We build and service pump stations, and need a wall-mounted variable frequency drive for pump motors of 45 kW.
Stations are damp and hot, and drives hang in rows.

1. Volume is 4,000 a year. Works cost is to stay under 1,700 euros, with tools spread over five years.
2. Output is 90 A, with 110% for short overloads. Mains is three-phase, 380 to 500 V ±10%, 50 or 60 Hz, with up to 3% unbalance. The station provides 160 A semiconductor fuses; the fault level ahead of them is 100 kA.
3. It runs at full load in 50 °C air, protected to IP55, and loses at most 1,000 W.
4. It fits within 760 mm high, 340 mm wide and 350 mm deep. Drives hang side by side on a flat wall, with 200 mm free above and below.
5. Our wall frames have four M8 bolts at 272 x 648 mm. Mass is at most 50 kg, and a hoist must be able to lift it.
6. Cables come from below through two M50, one M25 and three M20 glands. Power conductors are 35 to 50 mm², their screens 25 to 30 mm across. Earth lugs fit M6.
7. It follows a 4 to 20 mA sensor, and is set from a keypad and display that work with the drive shut.
8. Opening it must not disturb cables or glands. Cooling parts that wear are changed without opening the electrical compartment.
9. With it open, a hand must not reach live power parts. Stored charge falls below 60 V within 20 minutes.
10. It meets IEC 61800-5-1 for safety and IEC 61800-3 for emissions.
11. We have assembly, test, a machine shop and a press shop. Suppliers nearby do forging, welding, plating, painting, extrusion, rubber, plastics, winding, circuit boards and all kinds of casting.

The designer's answer:

**What the brief asks in amps, volts and watts**

1. The link between rectifier and inverter carries most at low mains. At 380 V less 10%, it stands near 1.35 x 342 = 462 V. There 90 A brings a motor about 45 kW, and with the drive's losses 45.9 kW draws 99 A. I size it for 100 A.
2. At 500 V plus 10%, the link reaches 550 x 1.414 = 778 V. Two 450 V capacitors in series give 900 V.
3. I expect losses of 900 W. No dusty, wet air may pass the electronics, so most of this heat must leave through a wall of the sealed room.

**Dry electronics in front, wet air behind**

4. One chassis has a deck 92 mm from the wall. Behind it runs an air channel, open at both ends and closed by the wall; in front lies the sealed room. Filtered air blown through the electronics would be simpler, but would bring the damp in with it. Air enters below and leaves above, so neighbours do not block it.
5. The cards lie in layers in front of the power parts. Beside the 284 mm heat sink, even a 110 mm card column would need 394 mm of the 340 allowed.
6. Power runs in a loop: mains terminals lower left, rectifier above them, choke and capacitors at the top, inverter and motor terminals on the right. All cables thus enter below.
7. The wall bolts sit in corner pockets open at the ends, so a spanner reaches them between neighbours.

**Getting 900 W out**

8. The sink is extruded 6063, 282 mm long, with 24 fins 76 mm high: 24 x 2 x 0.076 x 0.282 = 1.03 m². It is bolted behind a window in the deck by ten M5 screws. Its 3 mm seal is squeezed into a 2.3 mm groove, or 23%.
9. Two bought 120 mm fans push an estimated 185 m³/h through the fins. That air warms by about 900 / 57 = 16 K. Both fans stand on a 3 mm steel tray that drops out below after five screws. Its grille slots are 4 mm wide.
10. Choke and capacitors stand in a sunken bay, with heat-conducting pads between them and its finned floor. On the deck itself, the capacitor terminals would lie 247 mm from the wall, beyond the shield at 239.5. A small fan stirs the air inside.

**A link that does not ring with bad mains**

11. Unbalanced 50 Hz mains feeds 100 Hz into the link. Four cans of 6,800 µF, two in series and two such pairs in parallel, make 6,800 µF. With 0.9 mH they ring at 1 / (2π√(0.0009 x 0.0068)) = 64 Hz. Two cans alone would ring at 91 Hz, too close to 100.
12. The choke has 20 turns of 80 x 0.4 mm copper foil on each leg: 100 A / 32 mm² = 3.1 A/mm². Two 3 mm gaps hold the flux near 0.84 T at 100 A, before fringing.
13. The cans are 76.9 mm across at a pitch of 80, so clamp rings do not fit between them. Their studs pass through the bay floor into insulating cap nuts, and a moulded brace steadies the free ends.

**Opening it without touching the cables**

14. The housing splits into a chassis, an entry housing with the gland plate, and a cover. The joint slants forward above the glands, so the cover lifts off after eight screws and the cables stay. A cover this deep, hinged at one side, would swing into the next drive.
15. Cast stops set the squeeze of the cover gasket: 2.7 mm into 2 on the flats, 4.2 into 3 on the slant.
16. The keypad plugs into a cradle behind the cover. The cradle floats 0.8 mm each way, so the cover's opening centres the keypad on its foam seal.
17. Terminal covers, a bar guard, a filter cover and a skirted shield stand between an open front and the live parts, but leave the gaps listed in the check below.

**What 4,000 a year pays for**

18. Chassis, cover and entry housing are die cast in A380. The chassis alone has 23 tapped posts, besides fins, hump and sealing lip. A welded steel box would need each post added and trued, every time. The cost aim favours the die. It asks for draft, even walls near 3.5 mm and slides for the bolt pockets; the chassis's seal faces are milled and earth seats masked from the paint.
19. Large sheet parts needed once per drive, such as the shield, are laser cut and folded; this saves press tools. Mains bars, three per drive, and cable saddles, two, are blanked on tools.
20. Cable lugs, choke coils and the filter core sit in or on flame-retardant glass-filled polyamide, moulded. Flat gaskets are die cut; the stepped cover gasket is pressed in a mould.
21. Bought: transistor module, three rectifier packs, capacitors, snubbers, current sensors, fans, display, connectors and fasteners. Catalogue modules serve the cost aim.

**Order of assembly**

- Fit the grommet, then the sink from behind.
- Fit the choke, capacitors, brace and cap nuts, then the fan tray.
- Mount rectifier packs, transistor module, gate board, phase bridges and current sensors.
- Add the terminal plate, filter core, bars, guards and filter board.
- Lay the link plates with their film, then the snubbers and balancing board.
- Fit the card tray, shield, control unit and filter cover.
- Close with the entry housing, keypad and cover.
- Test earth, insulation, sealing and full load.

**Check against the brief**

- Cost: not costed. Die castings, laser-cut sheet and catalogue modules serve it. Before release it needs a priced parts list, with tools spread over 20,000 drives.
- Output, overload and mains range: to be tested. The link rating of 900 V covers 778 V.
- Unbalance: to be tested. I expect choke peaks near 145 A at 3%.
- Fault level: to be tested, and valid only behind the station's fuses.
- 50 °C: to be tested. I estimate 70 °C inside and 90 °C in the cores of the 105 °C capacitors. About 80 W leaves through the housing walls, so the heat run needs neighbours on both sides. The temperature of the transistor chips must still be worked out.
- IP55: to be tested. The seal is narrowest at the chassis screws, with 2.25 mm of rubber on the boss beside each hole.
- Losses: 900 W expected, to be tested.
- Size: met, at 683 x 308 x 310 mm with blanking plugs and keys, of 760 x 340 x 350 allowed. That leaves glands 80 mm below the rim.
- Side by side, and wall bolts at 272 x 648: met. Air passes only at the ends, and the slots lie 2 x 136 = 272 mm apart across and 663 - 15 = 648 mm in height.
- Mass: to be tested. A like drive in this frame weighs about 41 kg. Two M8 holes in the top take lifting eyes; the lift is to be tested too.
- Glands, conductors, screens and earth: met. The plate has two M50, one M25 and three M20 holes, lug bores are 11.5 mm, saddles take 23 to 32 mm, and the earth studs are M6.
- Sensor control and keypad: to be tested. The keypad is reached with the cover on.
- Cables undisturbed: met. The glands sit in the entry housing, held by four screws of its own, and no wire runs to the cover.
- Cooling parts changed from outside: met for the two main fans, missed for the small fan that stirs the air in the sealed room. Any hatch to it would open that same room. Its four M4 screws go in from the front, through finger guard and fan into nuts in the shield; with screws from behind, the shield would have to come off first. I ask the buyer: may this fan be changed with the drive isolated, discharged and its cover off?
- Live parts out of reach: missed at the mains bars, the motor phases, the filter board, the power card and the inrush board. The filter cover leaves 34 mm open on the right, where the plug that lifts the filter off earth must be reached. The shield's notch over the relay terminals leaves the power card's link-fed converter within reach, and the mains-fed inrush board beside it. All three boards must be treated as live. Before release the filter cover must close the gap round the plug, and an insulating guard in the notch must leave open only the terminals and the small fan's plug. For the cover I must still work out an opening that lets the plug be pulled but no finger past it, and a new way for the inrush board's mains lead, which rises through the gap. The guard needs walls down to the cards, fitted between their parts and wires. A flat plate won't do: the shield stands 65 mm in front of the cards, so from an opening over the terminals the inrush board's edge is √(65² + 23²) = 69 mm away, and a finger reaches 80. On the left, the nearest mains bar lies 17.5 mm in from the filter board's open edge, so the filter cover needs a skirt there. The bar guard stops 27 mm short of the current sensors and is open at its upper end, so a finger reaches the bare phase sleeves: it needs deeper skirts and a closed end. The model has none of these changes yet.
- Discharge: to be tested. With 24 kilohms across each half, 48,000 x 0.0068 x ln(778/60) = 836 s, or 14 minutes.
- Safety and emissions standards: to be tested. On unearthed mains the filter plug must be pulled, which weakens the filter. I ask the buyer whether any station has such mains; its emissions would have to be worked out separately.

design.py (build123d, millimetres) builds the pieces and their assembly, and ends with product, the parts list, where each made piece names the folder of its shop programs. Its other words: bodies: what moves as one, the first standing still; joins: how the copies of a body hold; joints: a tree, each at 0 in the pose drawn; after: joints that move first; holds_by: the pair that keeps a setting, or hand, or load; stops: copies that meet at the end of a range; order: each copy with the way it comes from, and how far; show: about six seconds of the product at work; stands: false if it is held, hung or bolted down; mounted: what a wall, door or bench holds; comes_out: pulls right out; limbs: a latch, tab or flap that bends as part of its piece; yearly: how many are made in a year; spec: the ratings, loads, sizes and flows of such a product; drives: what moves each axis; tools: tool points with their payload; harnesses: wires and cables with their ends, holds and runs, cut to length. Part 1 of 5:

FILE: design.py
"""Wall-mounted variable frequency drive for pumps: 45 kW, 400 V, 90 A, IP55.

Sizes are given as the drive lies on its back: x across from the middle, y up from the lower rim, z out from the wall.
"""
import functools
import math

from build123d import *


# ---- Envelope
HEIGHT, WIDTH, DEPTH = 680, 308, 310
HANG = 3  # the blanking plugs hang this far below the rim
WALL, CAST_R, ROOT_R, SEAT_R = 3.5, 2.5, 1, 0.5  # of the castings: wall; radii at floors, at ribs and posts, at the seats of gaskets
MOULD_R = 0.5  # inside radius of the mouldings
DRAFT, SHUT_OFF = 1, 3.5  # of walls, and of edges along which the halves of a mould meet
CLEAR = {3: 3.4, 4: 4.5, 5: 5.5, 6: 6.6}  # clearance holes
CLINCH = {4: (5.4, 7.9, 2), 5: (6.4, 8.7, 2), 6: (8.7, 11, 4)}  # clinch nuts: hole, body, height
CLINCH_SHANK = 0.9
STANDOFF_HOLE, LINK_STANDOFF_HOLE = 4.2, 7.1  # clinch standoffs M3 and M4
WASHER = {3: (3.2, 7, 0.6), 4: (4.3, 9, 1), 5: (5.3, 11, 1.2), 6: (6.4, 14, 1.5)}  # conical washers, pressed flat: bore, outside, thickness
LOCK_WASHER = (8, 4.3, 0.8)  # serrated, pressed flat; it earths gland plate and fan tray through their paint: outside, bore, thickness
PAN = {2.2: (4.2, 1.8), 2.9: (5.5, 2.4), 3: (5.6, 2.4), 4: (8, 3.1), 4.8: (9.1, 4), 5: (9.5, 3.7), 6: (12, 4.6)}  # heads
BOARD_T, BOARD_HOLE = 1.6, 3.2

# ---- Cover and entry housing
FACE_Z = 307
RIM_Z, BAND = 159, 13  # rear edge and depth of the raised band
LEDGE_Z, FRONT_LEDGE_Z = RIM_Z + BAND, 302
KNEE_REAR_Y, KNEE_FRONT_Y = 256, 129  # ends of the slanted joint
SIDE_LEAN, TOP_LEAN, FOOT_LEAN, RIM_LEAN = 7, 2.3, 0.5, 3
BAND_FORM = (0, 0, 8)  # set in at the sides, set in at the ends, corner radius
SKIRT_FORM = (2.6, 2.8, 5.5)  # the cover's lower rim is a spigot over the entry housing, and takes the thrust of the slanted joint
WALL_FORM = (4, 3, 4)
ROOM_FORM = (4 + WALL, 3 + WALL, 2)
GASKET_FORMS = (2.8, 3, 5.5), (7.4, 7.4, 2)
LEDGE = 5  # from a screw's seat to the gasket's seat
GASKET_GAP, GASKET_T = 2, 2.5
COVER_GASKET_T = 2.7  # 30 Shore A, so that the cover's shallow lower rim still squeezes it between its screws
SLANT_GAP, SLANT_GASKET_T = 3, 4.2  # square to the slanted joint, where both faces are as cast
GASKET_HEEL = 1.8  # at its knees the cover gasket has steep heels, which wedge against the ends of the entry gasket
SEAT_Z = LEDGE_Z - LEDGE
LIP_Z = SEAT_Z - GASKET_GAP
FRONT_LIP_Z = FRONT_LEDGE_Z - LEDGE - GASKET_GAP
SEAM = 0.7
FACE_EDGE_R, BAND_EDGE_R, BAND_ROOT_R, SCALLOP_EDGE_R = 2, 1, 0.8, 1.5
SCREW_X = 145
SIDE_SCREWS = [(s * SCREW_X, 277 + 190 * k) for k in range(3) for s in (-1, 1)]
ENTRY_SCREWS = [(s * SCREW_X, 28) for s in (-1, 1)]
WING_SCREWS = [(s * 139, 241) for s in (-1, 1)]  # inside, they hold the tips of the entry housing's cheeks down on its gasket
WING_LUG, WING_HEAD_ROOM = 8, 4.4
FRONT_SCREWS = [(s * 128, 9) for s in (-1, 1)]
SCALLOP_D, BULGE_D, CORNER_PAD_D = 14, 20.5, 20
COLLAR_D, FRONT_BOSS_D, BOSS_DEPTH = 7.8, 14, 18  # crush stops, and screw bosses that lead the seal round them on a land of 3
BOSS_D, BOSS_DRAFT = 10, 0.4  # on the chassis the bosses are tall and must be slim: there the seal passes close by the screws and lies on their whole face
LIP_STOP, LIP_STOP_OUT = (3.2, 7.6), 4.5  # and their crush stops stand so far outboard, on the skirt
EYE_RIM, EYE_PLAY = 1.5, 0.2  # a gasket's eye is so much larger than its boss, and its cut-out than the stop
COVER_SCREW_L, COVER_THREAD = 16, 12
FACE_LINE_X, FACE_LINE_Y = (-34, 118.5), (478, 616)
FACE_GROOVE_X, FACE_GROOVE_Y = 42, (19, FACE_LINE_Y[0])
FACE_GROOVE_W, FACE_GROOVE_DEPTH, FACE_GROOVE_FLANK = 3.5, 0.4, 60
COVER_RIB_Y, COVER_RIB = (100, 220, 340, 440), (240, 2.5, 5)
TRIM_W, TRIM_T, TRIM_ARCH = 70, 0.5, 1
TRIM_LOWER_Y, TRIM_UPPER_Y = (476, 20), (617.5, 666)  # from the keypad outward
HOOD_W, HOOD_T, HOOD_DROP, HOOD_EDGE_R = 78, 3.5, 4, 1

# ---- Gland plate
GLAND_SEAT_Y = 4.2
FOOT_WALL = 6.5  # the entry housing's lower wall, tapped through
GLAND_PLATE_T = 2
GLAND_GASKET_T, GLAND_GASKET_GAP, GLAND_STOP_D = 1.8, 1.2, 7  # the plate is screwed down on cast stops
GLAND_PLATE_Z = (174, 288)
GLAND_FACE_Y = GLAND_SEAT_Y - GLAND_GASKET_GAP - GLAND_PLATE_T
GLAND_WINDOW = (-128, 128, 186, 276)
GLAND_SCREWS = [(x, z) for z in (180, 282) for x in (-113.5, -45, 45, 113.5)]
MAINS_X, MOTOR_X = -84, 40  # middles of the two power paths
SIGNAL_X = (MAINS_X + MOTOR_X) / 2
CABLE_Z, CABLE_D = 229, 30  # of the power cables; the window leaves room for a socket of 84 round their locknuts
GLANDS = {50: [(MAINS_X, CABLE_Z), (MOTOR_X, CABLE_Z)], 25: [(SIGNAL_X, 250)], 20: [(SIGNAL_X, 210), (100, 210), (100, 250)]}  # gland holes M50, M25, M20 x 1.5
GLAND_PLAY = 0.3
PLUGS = {50: (56, 60, 6), 25: (30, 32, 5), 20: (24, 26, 5)}  # head, nut across flats, nut height
PLUG_HEAD, PLUG_THREAD = 4, 10

# ---- Chassis
CHASSIS_Y = (4, 676)
FLANGE_TOP_Y, FLANGE_T = 671, 4
REAR_HALF, CREST_HALF, STEP_HALF, LIP_HALF = 150, 151.3, 150.6, 149.7  # half widths from the wall to the lip
CREST_Z = 69  # the parting line along the sides
TOP_STEP_Z, TOP_STEP = 124, 1.2
CHASSIS_R = 5
DECK_Z, DECK_T = 92, 3.5
DECK_TOP = DECK_Z + DECK_T
POCKET_X, POCKET_Y, POCKET_DRAFT = 126, (27, 637), 1.5  # corner pockets for the wall bolts
GUSSET_TOE, GUSSET_HEELS = 11, (27, 41)
WALL_BOLT_X, WALL_BOLT_Y = 136, (15, 663)  # M8 wall bolts at 272 x 648
SLOT_W, KEYHOLE_D, KEYHOLE_DROP = 9.5, 19, 14.5
MOUTH_HALF = 122.8
HUMP_Z, HUMP_Y = 125, (55, 105)  # room for the fans
BAY_Z, BAY_Y = 46.5, (430, 460, 636)  # sunken bay for choke and capacitors
BAY_TOP = BAY_Z + DECK_T
PLINTH_D, PLINTH_Z = 17, 108  # hollow plinths carry the screw bosses that stand in the bay
PLINTHS = [(x + math.copysign(1, x), y) for x, y in SIDE_SCREWS[2:4]]
OUTLET_FINS, OUTLET_PITCH, OUTLET_FIN_T, OUTLET_FIN_Z = 13, 17, 2, 4
POST_D, POST_THREAD = 8, 10
LIFTING_HOLES, LIFTING_THREAD = [(s * 76, 101) for s in (-1, 1)], (8, 15)  # blind, in the top end, for eye bolts DIN 580 M8
LIFTING_BOSS, LIFTING_CORE, LIFTING_MOUTH = (15, 25), (6, 20), (10, 2.5)  # width and length of the boss, its cored hole and its countersink
WEB_T, WEB_Z = 2, 145  # webs brace the tall posts
GROMMET_AT, GROMMET = (134, 96), (12, 6, 16, 2)  # hole, bore, flange, flange thickness

# ---- Keypad, about its own middle
KEYPAD_AT = (-87, 546.5)
KEYPAD_W, KEYPAD_H, KEYPAD_R = 69, 133, 3
KEYPAD_Z, KEYPAD_T = 290, 19
KEYPAD_SPLIT, KEYPAD_WALL, KEYPAD_REAR_WALL, KEYPAD_PLAY = 7, 2, 2.2, 0.5
KEYPAD_TONGUE = (1, 1.2, 0.1)  # the shells lap over each other: step, height, play
KEYPAD_BORDER, KEYPAD_FIELD = 1.6, 0.3  # the raised border round the key field
KEYPAD_COLLAR_Z, KEYPAD_THROAT_Z, KEYPAD_LEAD_IN = 286, (293, 303), (15, 7)  # the cover passes over the keypad: its opening flares to the rear and to the front
KEYPAD_GASKET_T, KEYPAD_GASKET_GAP, KEYPAD_GASKET_OUT = 2, 1.4, 0.85  # it lies between the shells, and stands out against the cover's pocket
KEYPAD_SHOULDER = KEYPAD_SPLIT - KEYPAD_GASKET_GAP
KEYPAD_BOARD_Z, KEYPAD_BOARD = 9, (63.5, 127.5)
KEYPAD_SCREWS = [(s * 26, y) for y in (-46, -4.5, 60.5) for s in (-1, 1)]
KEYPAD_BOSS_D, KEYPAD_WELL_D, KEYPAD_SCREW_Z = 5, 4.8, 7
DISPLAY_Y, DISPLAY_W, DISPLAY_H = 33.5, 53, 38
WINDOW_FLANGE = (59, 39.6, 1.3)
LCD, LCD_Y = (60, 42.5, 4.5), 35.25
KEY_D, KEY_PITCH, KEY_ROWS, KEY_PLAY = 9.4, 14.6, (5.2, -55.5), 0.25
NAV_Y, OK_D, ARROW_R, ARROW_GAP = -29, 13.4, (8.5, 16.2), 2.2
SIDE_KEY_R, SIDE_KEY_ANGLES = 24.5, (135, 45, 0)
LAMP_D, LAMP_RISE, STATUS_R, STATUS_ANGLES = 1.5, 7.3, 22, (180, 202, 224)
LAMP_PLAY, LAMP_POCKET = 0.1, (2.8, 1.6)  # for the glue round a light pipe; for a lamp under the mat
MAT, MAT_T, MAT_WEB, KEY_TRAVEL = (-31.5, 31.5, -63, 13.9), 1.5, 0.5, 0.6
KEY_WELL, NAV_WELL, MAT_VENT = 11.5, 39.5, (1, 0.3)
MAT_RIB_T, MAT_RIB_Y, MAT_SQUEEZE = 1.2, (-62.1, 11.5), 0.3  # a closed rib seals the mat round the keys
PILL_D, PILL_T = 4, 0.4  # a carbon pill under each key bridges its contact
PLUG_Y = -12  # the D-sub plug
LATCH_Y, LATCH_W, LATCH_T, LATCH_BARB, LATCH_SWING = 50, 10, 1.4, 0.5, 4.5
DSUB_FLANGE, DSUB_SHELL, DSUB_HOLES = (30.8, 12.5, 1), (16.9, 8.3, 6), 25  # nine-pin D-sub

# ---- Heat sink, about the middle of the deck's window
MODULE_Y = 325
SINK_W, SINK_Y, SINK_BASE = 284, (-180, 102), 13
FINS, FIN_PITCH, FIN_ROOT, FIN_TIP, FIN_H = 24, 12, 3.6, 2.8, 76
FIN_ROOT_R, FIN_TIP_R = 2, 1
SINK_WINDOW = (248, 162)
SINK_SCREWS = [(x, y) for x in (-128, -44, 44, 128) for y in (-87, 87)] + [(-130, 0), (130, 0)]
SINK_SEAL, SINK_GROOVE, SINK_GASKET = (275, 191, 9), (5, 2.3), 3  # middle line; width and depth; square section
SINK_THREAD = 9
SINK_RELIEF = 0.5  # below the seal, so that the sink bears on the deck's milled seat only

# ---- Fans
MAIN_FAN = dict(side=120, depth=38, pitch=105, flange=5, bore=115.6, hub=54, blades=5, arms=4, arm=4.5)
MIXING_FAN = dict(side=60, depth=25, pitch=50, flange=4, bore=57, hub=31, blades=7, arms=3, arm=3)
FAN_HOLE = 4.3
MAIN_FANS = [(-60, 62), (60, 62)]  # x, z
FAN_SCREWS = [(x + a * MAIN_FAN["pitch"] / 2, z + b * MAIN_FAN["pitch"] / 2) for x, z in MAIN_FANS for a in (-1, 1) for b in (-1, 1)]
FAN_TRAY, FAN_TRAY_T = (-124, 124, 1, 136), 3  # so stiff that it rings above the fans' top speed
FAN_TRAY_SCREW_Z = 129
FAN_TRAY_SCREWS = [(55 * k, FAN_TRAY_SCREW_Z) for k in range(-2, 3)]
GRILLE_RADII, GRILLE_SLOT, GRILLE_SPOKE = (28, 35, 42, 49, 56), 4, 4  # ISO 13857: a slot of 4 keeps fingers from what runs 2 behind it
MIXING_FAN_AT = (70, 345)
FAN_GUARD_T, FAN_GUARD_RADII, FAN_GUARD_SLOT, FAN_GUARD_SPOKE = 2, (13, 19.5, 26), 5, 2

# ---- Semiconductors
POLE_PITCH = 25
MAINS_POLES = [MAINS_X + k * POLE_PITCH for k in (-1, 0, 1)]
MOTOR_POLES = [MOTOR_X + k * POLE_PITCH for k in (-1, 0, 1)]
PACK_Y = 345
PACK, PACK_HOLES, PACK_PITCH = (20, 93, 30), 80, 20  # module 20: terminals AC, plus, minus from below
PACK_TOP = DECK_Z + PACK[2]
GATE_TABS, GATE_TOWER = [(-8, 38), (-8, 43)], (4, 46)  # gate and cathode, for spade 2.8, beside the upper screw; width and end of the case under them
PACK_SCREWS = [(x, PACK_Y + s * PACK_HOLES / 2) for x in MAINS_POLES for s in (-1, 1)]
MODULE_PLATE_T, MODULE_THREAD = 3, 10
IGBT, IGBT_HOLES = (162, 122, 17), 110  # three times module 17, in one case
PHASE_PITCH, IGBT_ROWS, IGBT_PAIR = 50, 137, 22
IGBT_TOP = DECK_Z + IGBT[2]
PHASES = [k * PHASE_PITCH for k in (-1, 0, 1)]
IGBT_SCREWS = [((k - 1.5) * PHASE_PITCH, s * IGBT_HOLES / 2) for k in range(4) for s in (-1, 1)]
IGBT_AC = [(x + s * IGBT_PAIR / 2, -IGBT_ROWS / 2) for x in PHASES for s in (-1, 1)]
IGBT_PLUS = [(x - IGBT_PAIR / 2, IGBT_ROWS / 2) for x in PHASES]
IGBT_MINUS = [(x + IGBT_PAIR / 2, IGBT_ROWS / 2) for x in PHASES]
SWITCH_X = [x + s * PHASE_PITCH / 4 for x in PHASES for s in (-1, 1)]  # the lower and the upper switch of each phase
PIN_ROW, GATE_PIN, EMITTER_PIN, COLLECTOR_PIN = 38, -6.5, -2.5, 6.5
THERMISTOR_PINS = [(x, PIN_ROW) for x in (-2, 2)]
IGBT_PINS = [(x + dx, -PIN_ROW) for x in SWITCH_X for dx in (GATE_PIN, EMITTER_PIN)] + [(x + COLLECTOR_PIN, -PIN_ROW) for x in SWITCH_X[1::2]] + THERMISTOR_PINS
IGBT_AT = (MOTOR_X, MODULE_Y)
AC_Y, DC_Y = MODULE_Y - IGBT_ROWS / 2, MODULE_Y + IGBT_ROWS / 2
BRIDGE, BRIDGE_REACH = (36, 25, 10), 10  # it joins the two terminals of a phase, and its sleeve stands so far below them
OUTPUT_Y = AC_Y - BRIDGE_REACH
GATE_BOARD, GATE_SCREWS = (160, 90), [(x, y) for x in (-75, 75) for y in (-25, 25)]
GATE_SOCKET, THERMISTOR_SUPPLY = (55, 26), (-10, 24)
BARRIER_Y, GATE_SUPPLY_X, CREEPAGE_SLOT = 0, -4, (8, 1.5)  # a slot lengthens the creepage under each isolated converter
SNUBBER, SNUBBER_LUG_T, SNUBBER_RISE = (42, 22, 26), 0.8, 14

# ---- Link choke, about the middle of its core's rear face
CHOKE_AT, CORE_Z = (MAINS_X, 547), 66
LEG, STACK, AIR_GAP = 30, 78, 3  # UI 90 laminations; 0.9 mH and 1 T at 100 A, and with the bank the link rings at 64 Hz, well under twice the mains
CORE_W, WINDOW_H = 3 * LEG, 3 * LEG + AIR_GAP
YOKE_Y = (WINDOW_H + LEG) / 2
CHOKE_SCREWS = [(x, y) for x in (-9, 9) for y in (-YOKE_Y, YOKE_Y)]
BOBBIN_PLAY, BOBBIN_WALL, BOBBIN_FLANGE, BOBBIN_L = 0.15, 2.3, 2, 91
COIL_L, COIL_BUILD = BOBBIN_L - 2 * BOBBIN_FLANGE, 9.5
COIL_TURNS, COIL_FOIL, LINK_AMPS = 20, (80, 0.4), 100
BAR_W, BAR_T = 15, 3
START_Z = STACK + BOBBIN_WALL
FINISH_Z = START_Z + BAR_T + COIL_BUILD
START_LEAD_Y, FINISH_LEAD_Y = -97, 56  # their bolt holes
LEAD_W = 18
APRON_Y = -83
CHOKE_PAD = (112, COIL_L - 1, 6)  # soft gap filler between the coils' flanges; the windings sink 1.8 into it
CHOKE_LINER, CHOKE_LINER_Z = (108, 110), 110  # film between the outer coil and the chassis wall

# ---- Capacitor bank and link plates
BANK_AT, CAN_PITCH = (57, CHOKE_AT[1]), 80
BANK_PAD, BANK_PAD_T, BANK_PAD_SQUEEZE = 163, 3, 0.5  # its own stud draws each can onto the pad, on the finned floor of the bay
CAN_Z = BAY_TOP + BANK_PAD_T - BANK_PAD_SQUEEZE
CAN_D, CAN_H, CAN_TERMINALS, CAN_POST = 76.9, 143, 31.7, (16, 6)  # capacitor can 76.9, over its sleeve
CANS = [(a * CAN_PITCH / 2, b * CAN_PITCH / 2) for b in (-1, 1) for a in (-1, 1)]
CAN_PLAY, CAN_POST_PLAY, CAN_END_PLAY = 0.6, 1, 1.5  # in the brace; a can may be 1 longer or shorter
CAN_STUD, STUD_HOLE, STUD_ROOM = (12, 16), 26, 42  # stud M12; its hole in the floor, and the gap in the fins for a socket
STUD_NUT, STUD_NUT_COLLAR, STUD_NUT_FLANGE, STUD_NUT_THREAD = (22, 15), (25, 4), (34, 4), 15  # across flats and height; diameters and heights; depth
STUD_SEAL_T, STUD_SEAL_GAP = 2, 1.6
CAN_MOUTH = 65  # the rim is curled over the deck
CAN_DECK, CAN_BEAD, CAN_VENT = (68, 5), (10, 3), (-22, 7)  # diameter and thickness; depth from the top and radius; place and diameter
BRACE_T, BRACE_CUP, BRACE_WALL, BRACE_R = 3, 24, 2.5, 1
BANK_POST_Z, BRACE_RISE = 68, 120
BRACE_Z = CAN_Z + CAN_H + CAN_END_PLAY
BRACE_SUNK = BRACE_Z - BANK_POST_Z - BRACE_RISE
BRACE_WELL, BRACE_WINDOW = 10, 14  # the screws lie sunk, clear of the link plates; a can's vent shows in the window only if its poles stand the right way round
BANK_POSTS = [(0, 0), (-70, 0), (70, 0), (0, -70), (0, 70)]
LINK_Z = CAN_Z + CAN_H + CAN_POST[1]
LINK_T, FILM_T, FILM_MARGIN = 1.5, 0.5, 6
LINK_X, RISER_Y = (-28, 122), 412
FINGER_W, FINGER_H, LINK_TAB_W = 14, 12, 24
LINK_RELIEF, FILM_HOLE, VENT_HOLE = 29, 16, 8
BALANCE_AT, BALANCE_BOARD, BALANCE_RISE = (-42, 500), (104, 112), 16
BALANCE_HOLES = [(-22, -38), (0, BANK_AT[1] - BALANCE_AT[1]), (22, -38)]  # on standoffs in the minus, midpoint and plus plates
BALANCE_HOLE = 5.8  # wide for its M4 screws, since each plate floats on its bolts
EAR_W, STANDOFF_RELIEF = 20, 20
BANK_MINUS, BANK_LOW_MID, BANK_HIGH_MID, BANK_PLUS = (
    [(BANK_AT[0] + a * CAN_PITCH / 2, BANK_AT[1] + (b * CAN_PITCH + c * CAN_TERMINALS) / 2) for a in (-1, 1)] for b in (-1, 1) for c in (-1, 1))
CHOKE_PLUS = (CHOKE_AT[0] - LEG, CHOKE_AT[1] + FINISH_LEAD_Y)
CHOKE_MINUS = (CHOKE_AT[0] + LEG, CHOKE_AT[1] - FINISH_LEAD_Y)
CHOKE_INLETS = [(CHOKE_AT[0] + s * LEG, CHOKE_AT[1] + START_LEAD_Y) for s in (-1, 1)]
INLET_Z = CORE_Z + START_Z + BAR_T
COMB_W, GATE_TAB_ROOM, TRAY_POST_ROOM = 13, 6.5, 4.5

# ---- Terminals, filter and current sensors
PLATE_Z, PLATE_T = 163, 2
PLATE_TOP = PLATE_Z + PLATE_T
PLATE_HALF, PLATE_Y = 140, (108, 230, 262)  # lower edge, upper edge at the motor side and at the mains side
CLAMP_POSTS = [(x, 118) for x in (-132, SIGNAL_X, 132)]
TERMINAL_POSTS = CLAMP_POSTS + [(-132, 192), (SIGNAL_X, 192), (132, 192)]
TERMINAL_Y, TERMINAL_L = 168, 56
TERMINAL_FLOOR, TERMINAL_H, TERMINAL_WALL, TERMINAL_EAR_X = 12, 44, 3, 47
LID_WALL, LID_SLOT, LID_FOOT, LID_SCREW_Y = 2, 14, (12, 2.5), -18  # the terminals' covers
TURRET_BORE, TURRET_H, KEY_HOLE = 11, 3, 6.5  # a clamp screw backs into its turret, and the hex key comes through the hole
LUG_W, LUG_L, LUG_BARREL, LUG_H, LUG_TONGUE = 21, 41, 21, 28, 10
LUG_BORE, LUG_BORE_L, LUG_BORE_Z, LUG_SCREW = 11.5, 16.5, 12, (10, 16)  # takes 50 mm2
LUG_BOLT_Y, LUG_FIX_Y = 14, 4
LUG_Z = PLATE_TOP + TERMINAL_FLOOR
BAR_Z = LUG_Z + LUG_TONGUE
BAR_TOP = BAR_Z + BAR_T
BAR_START_Y = TERMINAL_Y + LUG_BOLT_Y
MAINS_DROP_Y = 270
EARTH_STUDS, EARTH_STUD_L = [(SIGNAL_X, 160), (112, 160)], 25  # stud M6
EARTH_NUT, EARTH_SEAT = (6, 10, 5.2), (12, 6.4, 1.6)  # a first nut and washer lift the lug over the screw heads round it
SHEET_T = 1.5
CLAMP_HALF, CLAMP_Y, CLAMP_Z = 138, (44, 72, 107, 128), CABLE_Z - CABLE_D / 2 - SHEET_T
CLAMP_NOTCH, CLAMP_NOTCH_DEPTH = 28, 20  # for the cables from the rear signal glands; it runs so far down the slope
SADDLE_Y, SADDLE_W, SADDLE_H, SADDLE_X = 56, 20, 22, (8, 20, 37)  # it grips screens of 23 to 32 across
SADDLE_SCREW_X = 30
SADDLE_SCREWS = [(x + s * SADDLE_SCREW_X, SADDLE_Y) for x in (MAINS_X, MOTOR_X) for s in (-1, 1)]
RING_Y, RING_L, RING_SPAN, RING_R, RING_BUILD = 215, 28, 56, 9.5, 9.5  # the filter's oval core
RING_Z = BAR_Z + BAR_T / 2
CASE_WALL, CASE_PLAY, CASE_FOOT = 2, 0.6, 2.5
CASE_SCREWS = [(MAINS_X + s * 30, 252) for s in (-1, 1)]
FILTER_ROWS, FILTER_Z = (204, 256), 220
FILTER_FEET = [(MAINS_X + s * 44, FILTER_ROWS[1]) for s in (-1, 1)]
FILTER_TAPS = [(x, y) for y in FILTER_ROWS for x in MAINS_POLES]
STIRRUP_W, STIRRUP_T, STIRRUP_SPAN, STIRRUP_PIN = 8, 0.8, 12, (1.5, 3.2)  # soldered stirrups keep the laminate out of the live bolted joints
STIRRUP_PINS, STIRRUP_PIN_HOLE, DRIVER_HOLE = [(-STIRRUP_SPAN / 2, 0), (STIRRUP_SPAN / 2, 0)], 2, 7.5
FILTER_AT, FILTER_BOARD, FILTER_CORNER = (MAINS_X + 10, 230), (120, 100), 12
RFI_SOCKET = (50, FILTER_ROWS[1] - FILTER_AT[1])
FILTER_COVER_X, FILTER_COVER_W, FILTER_COVER_Y = -86, 76, (172, 302, 322)  # lower edge, step, end of the foot
FILTER_COVER_RISE, FILTER_COVER_APRON, FILTER_COVER_LIP = 16, 24, 10
FILTER_COVER_SCREWS = [(FILTER_COVER_X + s * 24, 314) for s in (-1, 1)]
GUARD_Y, GUARD_HALF, GUARD_RISE, GUARD_SKIRT, GUARD_T = (197, 269), 64, 40, 26, 1
GUARD_POSTS = [(MOTOR_X + s * 53, 204) for s in (-1, 1)]
SLEEVE_D, PHASE_SLEEVE_D = 16, 14
SENSOR_PLATE_Z, SENSOR_PLATE = 132, (-42, 124, 205, 266)
SENSOR_POSTS = [(MOTOR_X + s * PHASE_PITCH / 2, 214) for s in (-1, 1)]
SENSOR, SENSOR_BORE, SENSOR_FOOT, SENSOR_SLOT = (42, 40, 18), 20, (12, 3), 30
SENSOR_HOLES = [(s * 13, -26) for s in (-1, 1)]

# ---- Cards, shield and control unit
TRAY_Y, TRAY_HALF, TRAY_WAIST, TRAY_LIP = (281, 405), 138, 124, 14
TIE_HOLE, TIE_HOLE_Z, TIE_SPAN = 4, 9, 9  # one hole for a bundle along a lip, two for one across it
LIP_TIES, SENSOR_WIRES_X, FAN_CABLE_X, GATE_WIRES_X, SHIELD_TIE = (-42, 0, 22, 56), 90, 116, -89, (-58, 292)
TIE_MOUNT_AT, TIE_MOUNT, TIE_BRIDGE, TIE_WAY = (FAN_CABLE_X, 214), (13, 13, 1.2), (5, 9, 4), (4, 1.6)
TRAY_TOP = PLATE_Z + SHEET_T
TRAY_POSTS, TRAY_EAR_W = [(s * 130, y) for y in (295, 391) for s in (-1, 1)], 16
SHIELD_POSTS = [(s * 110, 652) for s in (-1, 1)]
CARD_RISE = 10
CARD_Z = PLATE_Z + CARD_RISE
POWER_CARD_AT, POWER_CARD = (35, 343), (174, 110)
POWER_CARD_HOLES = [(x, y) for x in (-82, 0, 82) for y in (-49, 49)]
POWER_SOCKETS = {"J1": (-62, 47), "J2": (50, 48), "J3": (79, MODULE_Y + GATE_SOCKET[1] - POWER_CARD_AT[1]),  # link, control card, gate board
                 "J4": (18, -49), "J5": (34, -49), "J6": (50, -49), "J7": (81, -27), "J8": (-11, -28),  # sensors, fans
                 "J9": (-11, -49), "J10": (-23, -48), "J11": (-68, -22), "J12": (-68, -43)}  # inrush board, 24 V back-up, relays
INRUSH_AT, INRUSH_BOARD = (-89, 343), (66, 110)
INRUSH_HOLES = [(x, y) for x in (-28, 28) for y in (-49, 49)]
LINK_SUPPLY, FIRING_SUPPLY = (-11, -11), (17, -10)  # the isolated converters of the two boards
SHIELD_RISE = 75
SHIELD_Z = TRAY_TOP + SHIELD_RISE
SHIELD_TOP = SHIELD_Z + SHEET_T
SHIELD_Y, SHIELD_HALF, SHIELD_EAR = (287, 662), 130.5, 135.5
SKIRT_Z, SKIRT_TOE = 167, 141  # the shield's skirts end in toes that close the gap to the chassis lip
SKIRT_Y, CARD_SKIRT_Y = (402, 657), (306, 380)
SKIRT_NOTCH, SKIRT_ARCH = (24, 4), (140, 35)  # length and height: at the cover's screws, and over the capacitor brace
SHIELD_NOTCH, RIBBON_SLOT = (-48, 34, 275, 338), (44, 18)  # over the relay terminals, and over the control ribbon's socket
SHIELD_VENTS, SHIELD_VENT = [(-35 + 10 * k, 617) for k in range(14)], (6, 60)  # the mixing fan's air returns here, past link plates and cans
SCREEN_CLIP, SCREEN_CLIP_HOLE = (8, 10, 1), 12  # DIN 72571 for the screens of signal cables: cable, width, thickness; cable to screw
SCREEN_CLIPS = [(KEYPAD_AT[0] - 8 + 24 * k, 338) for k in (-1, 0, 1)]
CARRIER_AT, CARRIER_W, CARRIER_L, CARRIER_T = (KEYPAD_AT[0], 497), 76, 284, 1
CARRIER_LIP = 10
CARRIER_SCREWS = [(x, y) for x in (-24, 24) for y in (-134, 134)]
CONTROL_CARD, CONTROL_RISE = (68, 240), 8
CONTROL_HOLES = [(x, y) for x in (-29, 29) for y in (-114, -30, 114)]
CONTROL_SOCKET, KEYPAD_PORT, STOP_TERMINAL = (18, -38), (-14, -18), (-27, -43)
RIBBON_CLAMP_AT, RIBBON_CLAMP, RIBBON_WAY = (10, CARRIER_AT[1] + CONTROL_SOCKET[1]), (16, 42, 6), (34, 1)
CRADLE_Z, CRADLE_T, CRADLE_L, CRADLE_PLAY = 279, 2, 126, 0.25
CRADLE_LEG, CRADLE_LEG_Y, CRADLE_CATCH = (12, 1.6, 24), 40, 18  # width, thickness, length; place; depth of the catch
CRADLE_FLOAT, CRADLE_HOOK = 0.8, 2.1  # the cradle floats each way on its carrier, so that the cover's opening centres the keypad
CRADLE_SEAT, CRADLE_WINDOW = (54, 118), 7
SOCKET_Z = 284

# ---- The nets on each plug, from pin 1
COMMANDS = [f"PWM_{phase}{switch}" for phase in "UVW" for switch in "LH"]
GATE_RIBBON = ["+24V_GATE", "+24V_GATE", "GND", *COMMANDS[:2], "GND", *COMMANDS[2:4], "GND", *COMMANDS[4:], "GND", "FAULT_N", "READY", "TEMP", "GND"]
CONTROL_RIBBON = ["+24V", "+24V", "GND", "GND", *COMMANDS, "GND", "FAULT_N", "READY", "FIRE", "FAN", "RELAY1", "RELAY2",
                  "U_LINK", "TEMP", "+3V3_REF", "I_U", "I_V", "I_W", "GND", "GND", "+24V_GATE"]  # the safe stop's rail lies behind two grounds, at the far end from the steady 24 V
LINK_PLUG = ["LINK_MINUS", "LINK_PLUS"]
PRECHARGE_PLUG = [f"L{k}_FUSED" for k in (1, 2, 3)]
THYRISTOR_PLUG = [net for k in (1, 2, 3) for net in (f"GATE{k}", "CATHODE")]
FIRING_PLUG = ["+24V_FIRE", "GND"]
SENSOR_PLUGS = [["+15V", "-15V", f"HALL_{phase}", "GND"] for phase in "UVW"]
FAN_PLUG = ["GND", "+24V_FAN", "FAN_PWM"]
KEYPAD_WIRES = {1: "+5V", 2: "TO_KEYPAD", 3: "FROM_KEYPAD", 5: "GND"}  # by the pins of the D-sub


# ================================================================ Sketches and features used throughout

def tan(degrees):
    return math.tan(math.radians(degrees))


def polar(radius, degrees, y=0):
    return radius * math.cos(math.radians(degrees)), y + radius * math.sin(math.radians(degrees))


def shifted(points, by):
    return [(x + by[0], y + by[1]) for x, y in points]


def square(pitch):
    return [(a * pitch / 2, b * pitch / 2) for a in (-1, 1) for b in (-1, 1)]


def level(z):
    """Sketch plane x, y."""
    return Plane.XY.offset(z)


def across(y):
    """Sketch plane x, z; it faces -y."""
    return Plane.XZ.offset(-y)


def beside(x):
    """Sketch plane y, z; it faces +x."""
    return Plane.YZ.offset(x)


def rect(plane, u0, u1, v0, v1, radius=0):
    with BuildSketch(plane) as sketch:
        with Locations(((u0 + u1) / 2, (v0 + v1) / 2)):
            Rectangle(abs(u1 - u0), abs(v1 - v0))
        if radius:
            fillet(sketch.vertices(), radius)
    return sketch.sketch


def pads(plane, points, width, height, radius=0):
    with BuildSketch(plane) as sketch:
        with Locations(*points):
            if radius:
                RectangleRounded(width, height, radius)
            else:
                Rectangle(width, height)
    return sketch.sketch


def pad(plane, width, height, radius=0):
    return pads(plane, [(0, 0)], width, height, radius)


def discs(plane, points, diameter):
    with BuildSketch(plane) as sketch:
        with Locations(*points):
            Circle(diameter / 2)
    return sketch.sketch


def ring(plane, outside, bore=0):
    with BuildSketch(plane) as sketch:
        Circle(outside / 2)
        if bore:
            Circle(bore / 2, mode=Mode.SUBTRACT)
    return sketch.sketch


def hexagon(plane, flats):
    with BuildSketch(plane) as sketch:
        RegularPolygon(flats / 2, 6, major_radius=False)
    return sketch.sketch


def outline(plane, points, radius=0):
    clockwise = sum((b[0] - a[0]) * (b[1] + a[1]) for a, b in zip(points, [*points[1:], points[0]])) > 0
    with BuildSketch(plane) as sketch:
        Polygon(*(points[::-1] if clockwise else points), align=None)
        if radius:
            fillet(sketch.vertices(), radius)
    return sketch.sketch


def both_sides(half):
    """A symmetric outline from the corners of its right half."""
    return [*half, *((-u, v) for u, v in half[::-1])]


def bent(plane, points, thickness, radius=None):
    """Section of bent sheet. The points follow one face, and the metal lies to their left."""
    radius = radius or thickness
    near = [Vector(*p) for p in points]
    ways = [(b - a).normalized() for a, b in zip(near, near[1:])]
    lefts = [Vector(-w.Y, w.X) for w in ways]
    far = [p + (a + b) * (thickness / (1 + a.dot(b))) for p, a, b in zip(near, [lefts[0], *lefts], [*lefts, lefts[-1]])]
    with BuildSketch(plane) as sketch:
        Polygon(*near, *far[::-1], align=None)
        for k in range(1, len(near) - 1):
            inner, outer = (far[k], near[k]) if ways[k - 1].cross(ways[k]).Z > 0 else (near[k], far[k])
            fillet(sketch.vertices().sort_by_distance(inner)[0], radius)
            fillet(sketch.vertices().sort_by_distance(outer)[0], radius + thickness)
    return sketch.sketch


def cut(sketch, amount, taper=0):
    extrude(sketch, amount, taper=taper, mode=Mode.SUBTRACT)


def pierce(sketch):
    extrude(sketch, HEIGHT, both=True, mode=Mode.SUBTRACT)


def trim_to(sketch):
    extrude(sketch, HEIGHT, both=True, mode=Mode.INTERSECT)


def cones(points, diameter, start, end, draft=DRAFT, mode=Mode.ADD):
    """Drafted bosses or cored holes along z: the diameter holds at start and grows toward end."""
    radii = diameter / 2, diameter / 2 + abs(end - start) * tan(draft)
    with Locations(*[(x, y, (start + end) / 2) for x, y in points]):
        Cone(*(radii if end > start else radii[::-1]), abs(end - start), mode=mode)


def round_off(room, open_z, radius=CAST_R):
    """Rounds the edges that the last cut has left on a room, but not those of its open side."""
    fillet([edge for edge in room.edges(Select.NEW) if abs(edge.center().Z - open_z) > 0.01], radius)


def round_roots(floors, radius):
    """Rounds the feet of the ribs and posts that stand free on these faces."""
    fillet([edge for floor in floors for wire in floor.inner_wires() for edge in wire.edges()], radius)


def frustum(rear, front, radius):
    """A block with leaning sides and round corners between two rectangles (half width, y0, y1, z)."""
    (w0, a0, b0, z0), (w1, a1, b1, z1) = rear, front
    with BuildPart() as block:
        extrude(outline(beside(0), [(a0, z0), (b0, z0), (b1, z1), (a1, z1)]), WIDTH, both=True)
        extrude(outline(across(0), both_sides([(w0, z0), (w1, z1)])), 2 * HEIGHT, both=True, mode=Mode.INTERSECT)
        if radius:
            fillet([e for e in block.edges() if e.bounding_box().size.Z > abs(z1 - z0) / 2], radius)
    return block.part


def drafted(half, y0, y1, start, end, radius, draft=DRAFT):
    """A block that has these sizes at z = start and narrows toward z = end."""
    lean = abs(end - start) * tan(draft)
    return frustum((half, y0, y1, start), (half - lean, y0 + lean, y1 - lean, end), radius)


# ================================================================ Housing

def half_width(z, inset=0):
    return WIDTH / 2 - inset - (z - RIM_Z) * tan(SIDE_LEAN)


@functools.cache
def form(sizes, front=FACE_Z, foot=FOOT_LEAN):
    """The leaning body that cover and entry housing share, set in from the band."""
    side, end, radius = sizes
    rows = [(half_width(z, side), end + (z - RIM_Z) * tan(foot), HEIGHT - end - (z - RIM_Z) * tan(TOP_LEAN), z) for z in (RIM_Z - 1, front)]
    return frustum(*rows, radius)


def joint_line(back, past=1, drop=0):
    """The stepped joint seen from the side, so far behind the band's ledge, and with its slant so much lower."""
    return [(-past, FRONT_LEDGE_Z - back), (KNEE_FRONT_Y - drop, FRONT_LEDGE_Z - back), (KNEE_REAR_Y - drop, LEDGE_Z - back), (HEIGHT + past, LEDGE_Z - back)]


def behind_joint(back, past=1, drop=0):
    return outline(beside(0), [*joint_line(back, past, drop), (HEIGHT + past, 0), (-past, 0)])


def slant_drop(flat, slanted):
    slope = math.atan2(FRONT_LEDGE_Z - LEDGE_Z, KNEE_REAR_Y - KNEE_FRONT_Y)
    return (slanted - flat * math.cos(slope)) / math.sin(slope)


def behind_seat(flat, slanted, past=1):
    """What lies further than this from the cover's gasket seat: on its flats, and square to its slant."""
    return behind_joint(LEDGE + flat, past, slant_drop(flat, slanted))


def along_joint(near, far):
    return outline(beside(0), [*joint_line(near), *joint_line(far)[::-1]])


def corner_pocket(end):
    """The room for a right-hand wall bolt, at the lower (0) or upper (1) end. A gusset stays on its outer side."""
    y, out = POCKET_Y[end], 2 * end - 1
    toe_y, reach = (CHASSIS_Y[0], FLANGE_TOP_Y)[end] - out * CHASSIS_R, 45
    far, lean = y + out * reach, reach * tan(POCKET_DRAFT)
    gusset_x = REAR_HALF - WALL
    with BuildPart() as gusset:
        extrude(outline(level(0), [(gusset_x, y), (gusset_x + lean, far), (WIDTH, far), (WIDTH, y)]), DECK_Z)
        trim_to(outline(beside(0), [(y, 0), (y, GUSSET_HEELS[end]), (toe_y, GUSSET_TOE), (toe_y + out, 0)]))
        fillet([edge for edge in gusset.edges() if edge.center().X < WIDTH - 1 and edge.center().Z > 1 and abs(edge.center().Y - y) > 1], ROOT_R)
    with BuildPart() as pocket:
        extrude(outline(level(0), [(POCKET_X, y), (POCKET_X - lean, far), (WIDTH / 2, far), (WIDTH / 2, y)]), DEPTH)
        trim_to(outline(beside(0), [(y, FLANGE_T), (far, FLANGE_T - lean), (far, DECK_Z + lean), (y, DECK_Z)]))
        fillet([edge for edge in pocket.edges() if edge.center().X < gusset_x and abs(edge.center().Y - far) > 1], ROOT_R)
        add(gusset.part, mode=Mode.SUBTRACT)
        fillet([edge for edge in pocket.edges(Select.NEW) if edge.bounding_box().min.X < REAR_HALF], SEAT_R)
    return pocket.part


def air_channel():
    """The room behind the deck, open to the wall and at both ends."""
    ramp, low, high = BAY_Y
    deck = [(ramp, DECK_Z), (low, BAY_Z), (high, BAY_Z), (high + 1, DECK_Z), (HEIGHT + 9, DECK_Z), (HEIGHT + 9, -1), (-9, -1)]
    walls = drafted(REAR_HALF - WALL, POCKET_Y[0] + WALL, POCKET_Y[1] - WALL, 0, HUMP_Z, WALL)
    with BuildPart() as mouth:
        add(drafted(MOUTH_HALF, -5, HEIGHT + 5, 0, DEPTH, 0))
        trim_to(outline(beside(0), [(-9, HUMP_Z), (HUMP_Y[0], HUMP_Z), (HUMP_Y[1], DECK_Z), *deck], 2 * CAST_R))
        fillet(mouth.edges(Select.NEW).filter_by(Axis.X, reverse=True), CAST_R)
    with BuildPart() as hollows:
        cones(PLINTHS, PLINTH_D, PLINTH_Z, OUTLET_FIN_Z, 1.5 * DRAFT)
        fillet(hollows.edges().group_by(Axis.Z)[-1], CAST_R)
        add(walls, mode=Mode.INTERSECT)
        round_off(hollows, OUTLET_FIN_Z, ROOT_R)
    fin = drafted(OUTLET_FIN_T / 2, low + 10, FLANGE_TOP_Y - 3, OUTLET_FIN_Z, DECK_Z, 0, -DRAFT)
    nut_room = drafted(STUD_ROOM / 2, -STUD_ROOM / 2, STUD_ROOM / 2, BAY_TOP, 0, 0, -DRAFT)
    with BuildPart() as fins:
        with GridLocations(OUTLET_PITCH, 0, OUTLET_FINS, 1):
            add(fin)
        with Locations(*shifted(CANS, BANK_AT)):
            add(nut_room, mode=Mode.SUBTRACT)
    with BuildPart() as channel:
        add(walls)
        trim_to(outline(beside(0), [(-9, DECK_Z), *deck], 2 * CAST_R))
        round_off(channel, 0)
        add([hollows.part, mouth.part])
        add(fins.part, mode=Mode.SUBTRACT)
        fillet([edge for edge in channel.edges(Select.NEW) if edge.bounding_box().min.Z > BAY_Z - 1], ROOT_R)
    return channel.part


def chassis_posts():
    """Places, top and thread of the cast posts"""
    return [(TERMINAL_POSTS, PLATE_Z, 4), (TRAY_POSTS, PLATE_Z, 4), (SHIELD_POSTS, TRAY_TOP, 4), (SENSOR_POSTS, SENSOR_PLATE_Z, 4),
            (shifted(BANK_POSTS, BANK_AT), BANK_POST_Z, 4), (shifted(CHOKE_SCREWS, CHOKE_AT), CORE_Z, 5)]


def web(start, end):
    """A drafted rib with a round crest, on the deck between two points."""
    run, root = Vector(*end) - Vector(*start), WEB_T / 2 + (WEB_Z - DECK_Z) * tan(DRAFT)
    with BuildPart() as rib:
        plane = Plane((*start, 0), Vector(0, 0, 1).cross(run), run)
        extrude(outline(plane, both_sides([(root, DECK_Z), (WEB_T / 2, WEB_Z)]), 0.4 * WEB_T), run.length)
    return rib.part


def post_webs():
    """From each tall post to the wall beside it, and between the two in the middle."""
    middle = [post for post in TERMINAL_POSTS if post[0] == SIGNAL_X]
    return [web(*middle), *(web((x, y), (x, HEIGHT)) for x, y in SHIELD_POSTS),
            *(web((x, y), (math.copysign(WIDTH / 2, x), y)) for x, y in TERMINAL_POSTS + TRAY_POSTS if x != SIGNAL_X)]


def tub():
    """The sealed room in front of the deck, less what stands in it."""
    ramp, low, high = BAY_Y
    slant, roof = DECK_T / 2, HUMP_Z + DECK_T
    with BuildPart() as hump:
        add(drafted(MOUTH_HALF + DECK_T, 0, HEIGHT, BAY_Z, DEPTH, 0))
        trim_to(outline(beside(0), [(-9, 0), (-9, roof), (HUMP_Y[0] + 1, roof), (HUMP_Y[1] + 6, DECK_Z), (HUMP_Y[1] + 6, 0)], 2 * CAST_R + DECK_T))
        fillet(hump.edges(Select.NEW).filter_by(Axis.X, reverse=True), CAST_R + DECK_T)
    with BuildPart() as lug:
        add(drafted(POST_D / 2, 0, CHASSIS_Y[0] + POST_THREAD + 6, FAN_TRAY_SCREW_Z + POST_D / 2, HUMP_Z, 3, -2 * DRAFT))
        fillet(lug.edges().group_by(Axis.Z)[-1], 2.5)
    with BuildPart() as lifting_boss:
        wide, long = LIFTING_BOSS
        add(drafted(wide / 2, CHASSIS_Y[1] - long, HEIGHT, LIFTING_HOLES[0][1] + wide / 2, DECK_Z, 5, -2 * DRAFT))
        fillet(lifting_boss.edges().group_by(Axis.Z)[-1], 4.5)
    with BuildPart() as wing_boss:  # it necks down toward the wall
        r = POST_D / 2
        extrude(outline(level(LIP_Z), shifted([(-r, -r), (r / 2, -r), (10, -1), (10, 1), (r / 2, r), (-r, r)], WING_SCREWS[1])), DECK_Z - LIP_Z, taper=-DRAFT / 2)
        fillet([e for e in wing_boss.edges() if e.bounding_box().size.Z > 1 and e.center().X < WING_SCREWS[1][0] + r], r - 0.5)
        mirror(about=Plane.YZ)
    on_walls = [*(Pos(x, 0) * lug.part for x, _ in FAN_TRAY_SCREWS), *(Pos(x, 0) * lifting_boss.part for x, _ in LIFTING_HOLES), wing_boss.part]
    with BuildPart() as bosses:
        cones(PLINTHS, PLINTH_D + 2 * WALL, PLINTH_Z + WALL, BAY_Z, 1.5 * DRAFT)
        fillet(bosses.edges().group_by(Axis.Z)[-1], WALL)
        cones(SIDE_SCREWS + ENTRY_SCREWS, BOSS_D, LIP_Z, DECK_Z, BOSS_DRAFT)
        fillet(bosses.edges(Select.NEW), 1.5 * ROOT_R)
    with BuildPart() as posts:
        for points, top, thread in chassis_posts():
            cones(points, 2 * thread, top, BAY_Z, DRAFT / 2)
        add(post_webs())
        fillet(posts.edges(Select.NEW), 1.5 * ROOT_R)
    with BuildPart() as room:
        add(drafted(LIP_HALF - WALL, CHASSIS_Y[0] + WALL, CHASSIS_Y[1] - WALL, LIP_Z, BAY_TOP, WALL))
        trim_to(outline(beside(0), [(0, DECK_TOP), (ramp + slant, DECK_TOP), (low + slant, BAY_TOP), (high - DECK_T, BAY_TOP),
                                    (high + 1 - DECK_T, DECK_TOP), (HEIGHT, DECK_TOP), (HEIGHT, DEPTH), (0, DEPTH)], 2 * CAST_R))
        round_off(room, LIP_Z)
        for standing in (hump.part, [*on_walls, bosses.part], posts.part):
            add(standing, mode=Mode.SUBTRACT)
            round_off(room, LIP_Z, ROOT_R)
    return room.part


def lifting_cores():
    with BuildPart() as cores:
        extrude(discs(across(CHASSIS_Y[1] - TOP_STEP), LIFTING_HOLES, LIFTING_CORE[0]), LIFTING_CORE[1], taper=1.5 * DRAFT)
        extrude(discs(across(CHASSIS_Y[1] - TOP_STEP), LIFTING_HOLES, LIFTING_MOUTH[0]), LIFTING_MOUTH[1], taper=45)
    return cores.part

def chassis_body():
    low, high = CHASSIS_Y
    top = [(high - TOP_STEP, CREST_Z), (high - TOP_STEP, TOP_STEP_Z - 2 * TOP_STEP), (high, TOP_STEP_Z), (high, LIP_Z)]
    with BuildPart() as front:
        add(frustum((STEP_HALF, 0, HEIGHT, CREST_Z), (LIP_HALF, 0, HEIGHT, LIP_Z), 0))
        trim_to(outline(beside(0), [(low, LIP_Z), (low, CREST_Z), *top]))
        fillet([edge for edge in front.edges() if edge.bounding_box().size.Z > 1], CHASSIS_R)
        pierce(outline(beside(0), [(FLANGE_TOP_Y, 0), (FLANGE_TOP_Y, DECK_Z - 12), (high, DECK_Z), (high, 0)]))
    with BuildPart() as holes:
        add(drafted(SINK_WINDOW[0] / 2, MODULE_Y - SINK_WINDOW[1] / 2, MODULE_Y + SINK_WINDOW[1] / 2, DECK_TOP, DECK_Z, 4, 3 * DRAFT))
        extrude(discs(level(DECK_Z), shifted(SINK_SCREWS, (0, MODULE_Y)), CLEAR[5]), DECK_T)
        cones([GROMMET_AT], GROMMET[0], DECK_Z, DECK_TOP, 2 * DRAFT)
        cones(shifted(CANS, BANK_AT), STUD_HOLE, BAY_Z, BAY_TOP, 5 * DRAFT)
        extrude(discs(level(LIP_Z), SIDE_SCREWS + ENTRY_SCREWS, 5), -COVER_THREAD)
        for points, z, thread in chassis_posts():
            extrude(discs(level(z), points, thread), -POST_THREAD * thread / 4)
        extrude(discs(level(LIP_Z), WING_SCREWS, 4), -POST_THREAD)
        extrude(discs(across(low), FAN_TRAY_SCREWS, 4), -POST_THREAD)
        extrude(discs(across(high - TOP_STEP), LIFTING_HOLES, LIFTING_THREAD[0]), LIFTING_THREAD[1])
        add(lifting_cores())
    pockets = [corner_pocket(end) for end in (0, 1)]
    with BuildPart() as chassis:
        add(frustum((REAR_HALF, low, FLANGE_TOP_Y, 0), (CREST_HALF, low, FLANGE_TOP_Y, CREST_Z), CHASSIS_R))
        add(front.part)
        add([*pockets, *(pocket.mirror(Plane.YZ) for pocket in pockets)], mode=Mode.SUBTRACT)
        add([air_channel(), tub(), holes.part], mode=Mode.SUBTRACT)
    return chassis.part


def make_chassis():
    with BuildSketch(level(FLANGE_T)) as slots:  # open slots below, keyholes above
        for x in (-WALL_BOLT_X, WALL_BOLT_X):
            with Locations(*[(x, y - KEYHOLE_DROP / 2) for y in WALL_BOLT_Y]):
                SlotCenterToCenter(KEYHOLE_DROP, SLOT_W, rotation=90)
            with Locations((x, WALL_BOLT_Y[1] - KEYHOLE_DROP)):
                Circle(KEYHOLE_D / 2)
    with BuildPart() as chassis:
        add(chassis_body())
        cut(slots.sketch, -FLANGE_T)
    return chassis.part


def band(limit, foot=FOOT_LEAN):
    """The raised band within a side profile, its front edge rounded."""
    with BuildPart() as rim:
        add(form(BAND_FORM, foot=foot))
        trim_to(limit)
        fronts = [f for f in rim.faces() if f.geom_type == GeomType.PLANE and f.normal_at().Z > 0.5]
        edges = [e for f in fronts for e in f.edges()]
        fillet([e for e in edges if sum(e.is_same(o) for o in edges) == 1], BAND_EDGE_R)
    return rim.part


def keypad_block(grow, start, end, draft):
    """The keypad's outline grown all round, from z = start, narrowing toward end."""
    return drafted(KEYPAD_W / 2 + grow, -KEYPAD_H / 2 - grow, KEYPAD_H / 2 + grow, start, end, max(KEYPAD_R + grow, 1), draft)


def scallop(shell, screws):
    """Cuts the blended channels down which these screws go in."""
    cones(screws, SCALLOP_D, RIM_Z - 1, FACE_Z, mode=Mode.SUBTRACT)
    round_off(shell, RIM_Z - 1, SCALLOP_EDGE_R)


def crush_stops(screws, seat, thread=5):
    """Collars that end the squeeze of a gasket, with the holes for their screws."""
    cones(screws, COLLAR_D, seat, seat - GASKET_GAP, -3 * DRAFT)
    cones(screws, CLEAR[thread], seat - GASKET_GAP, seat + LEDGE, 2 * DRAFT, Mode.SUBTRACT)


def lip_stop_pads(plane, screws, play=0):
    return pads(plane, [(x + math.copysign(LIP_STOP_OUT, x), y) for x, y in screws], LIP_STOP[0] + play, LIP_STOP[1] + play, SEAT_R)


def lip_stops(screws):
    """The like over the chassis lip: pads on the skirt, outboard of the holes."""
    extrude(lip_stop_pads(level(SEAT_Z), screws), -GASKET_GAP, taper=3 * DRAFT)
    cones(screws, CLEAR[5], SEAT_Z, LEDGE_Z, 2 * DRAFT, Mode.SUBTRACT)


def lip_eyes(screws):
    """A gasket's slots for these screws and their stops, open to the outside."""
    with BuildSketch() as slots:
        with Locations(*[(x + math.copysign(LIP_STOP_OUT, x), y) for x, y in screws]):
            SlotCenterToCenter(2 * LIP_STOP_OUT, CLEAR[5])
        add(lip_stop_pads(Plane.XY, screws, EYE_PLAY))
    return slots.sketch
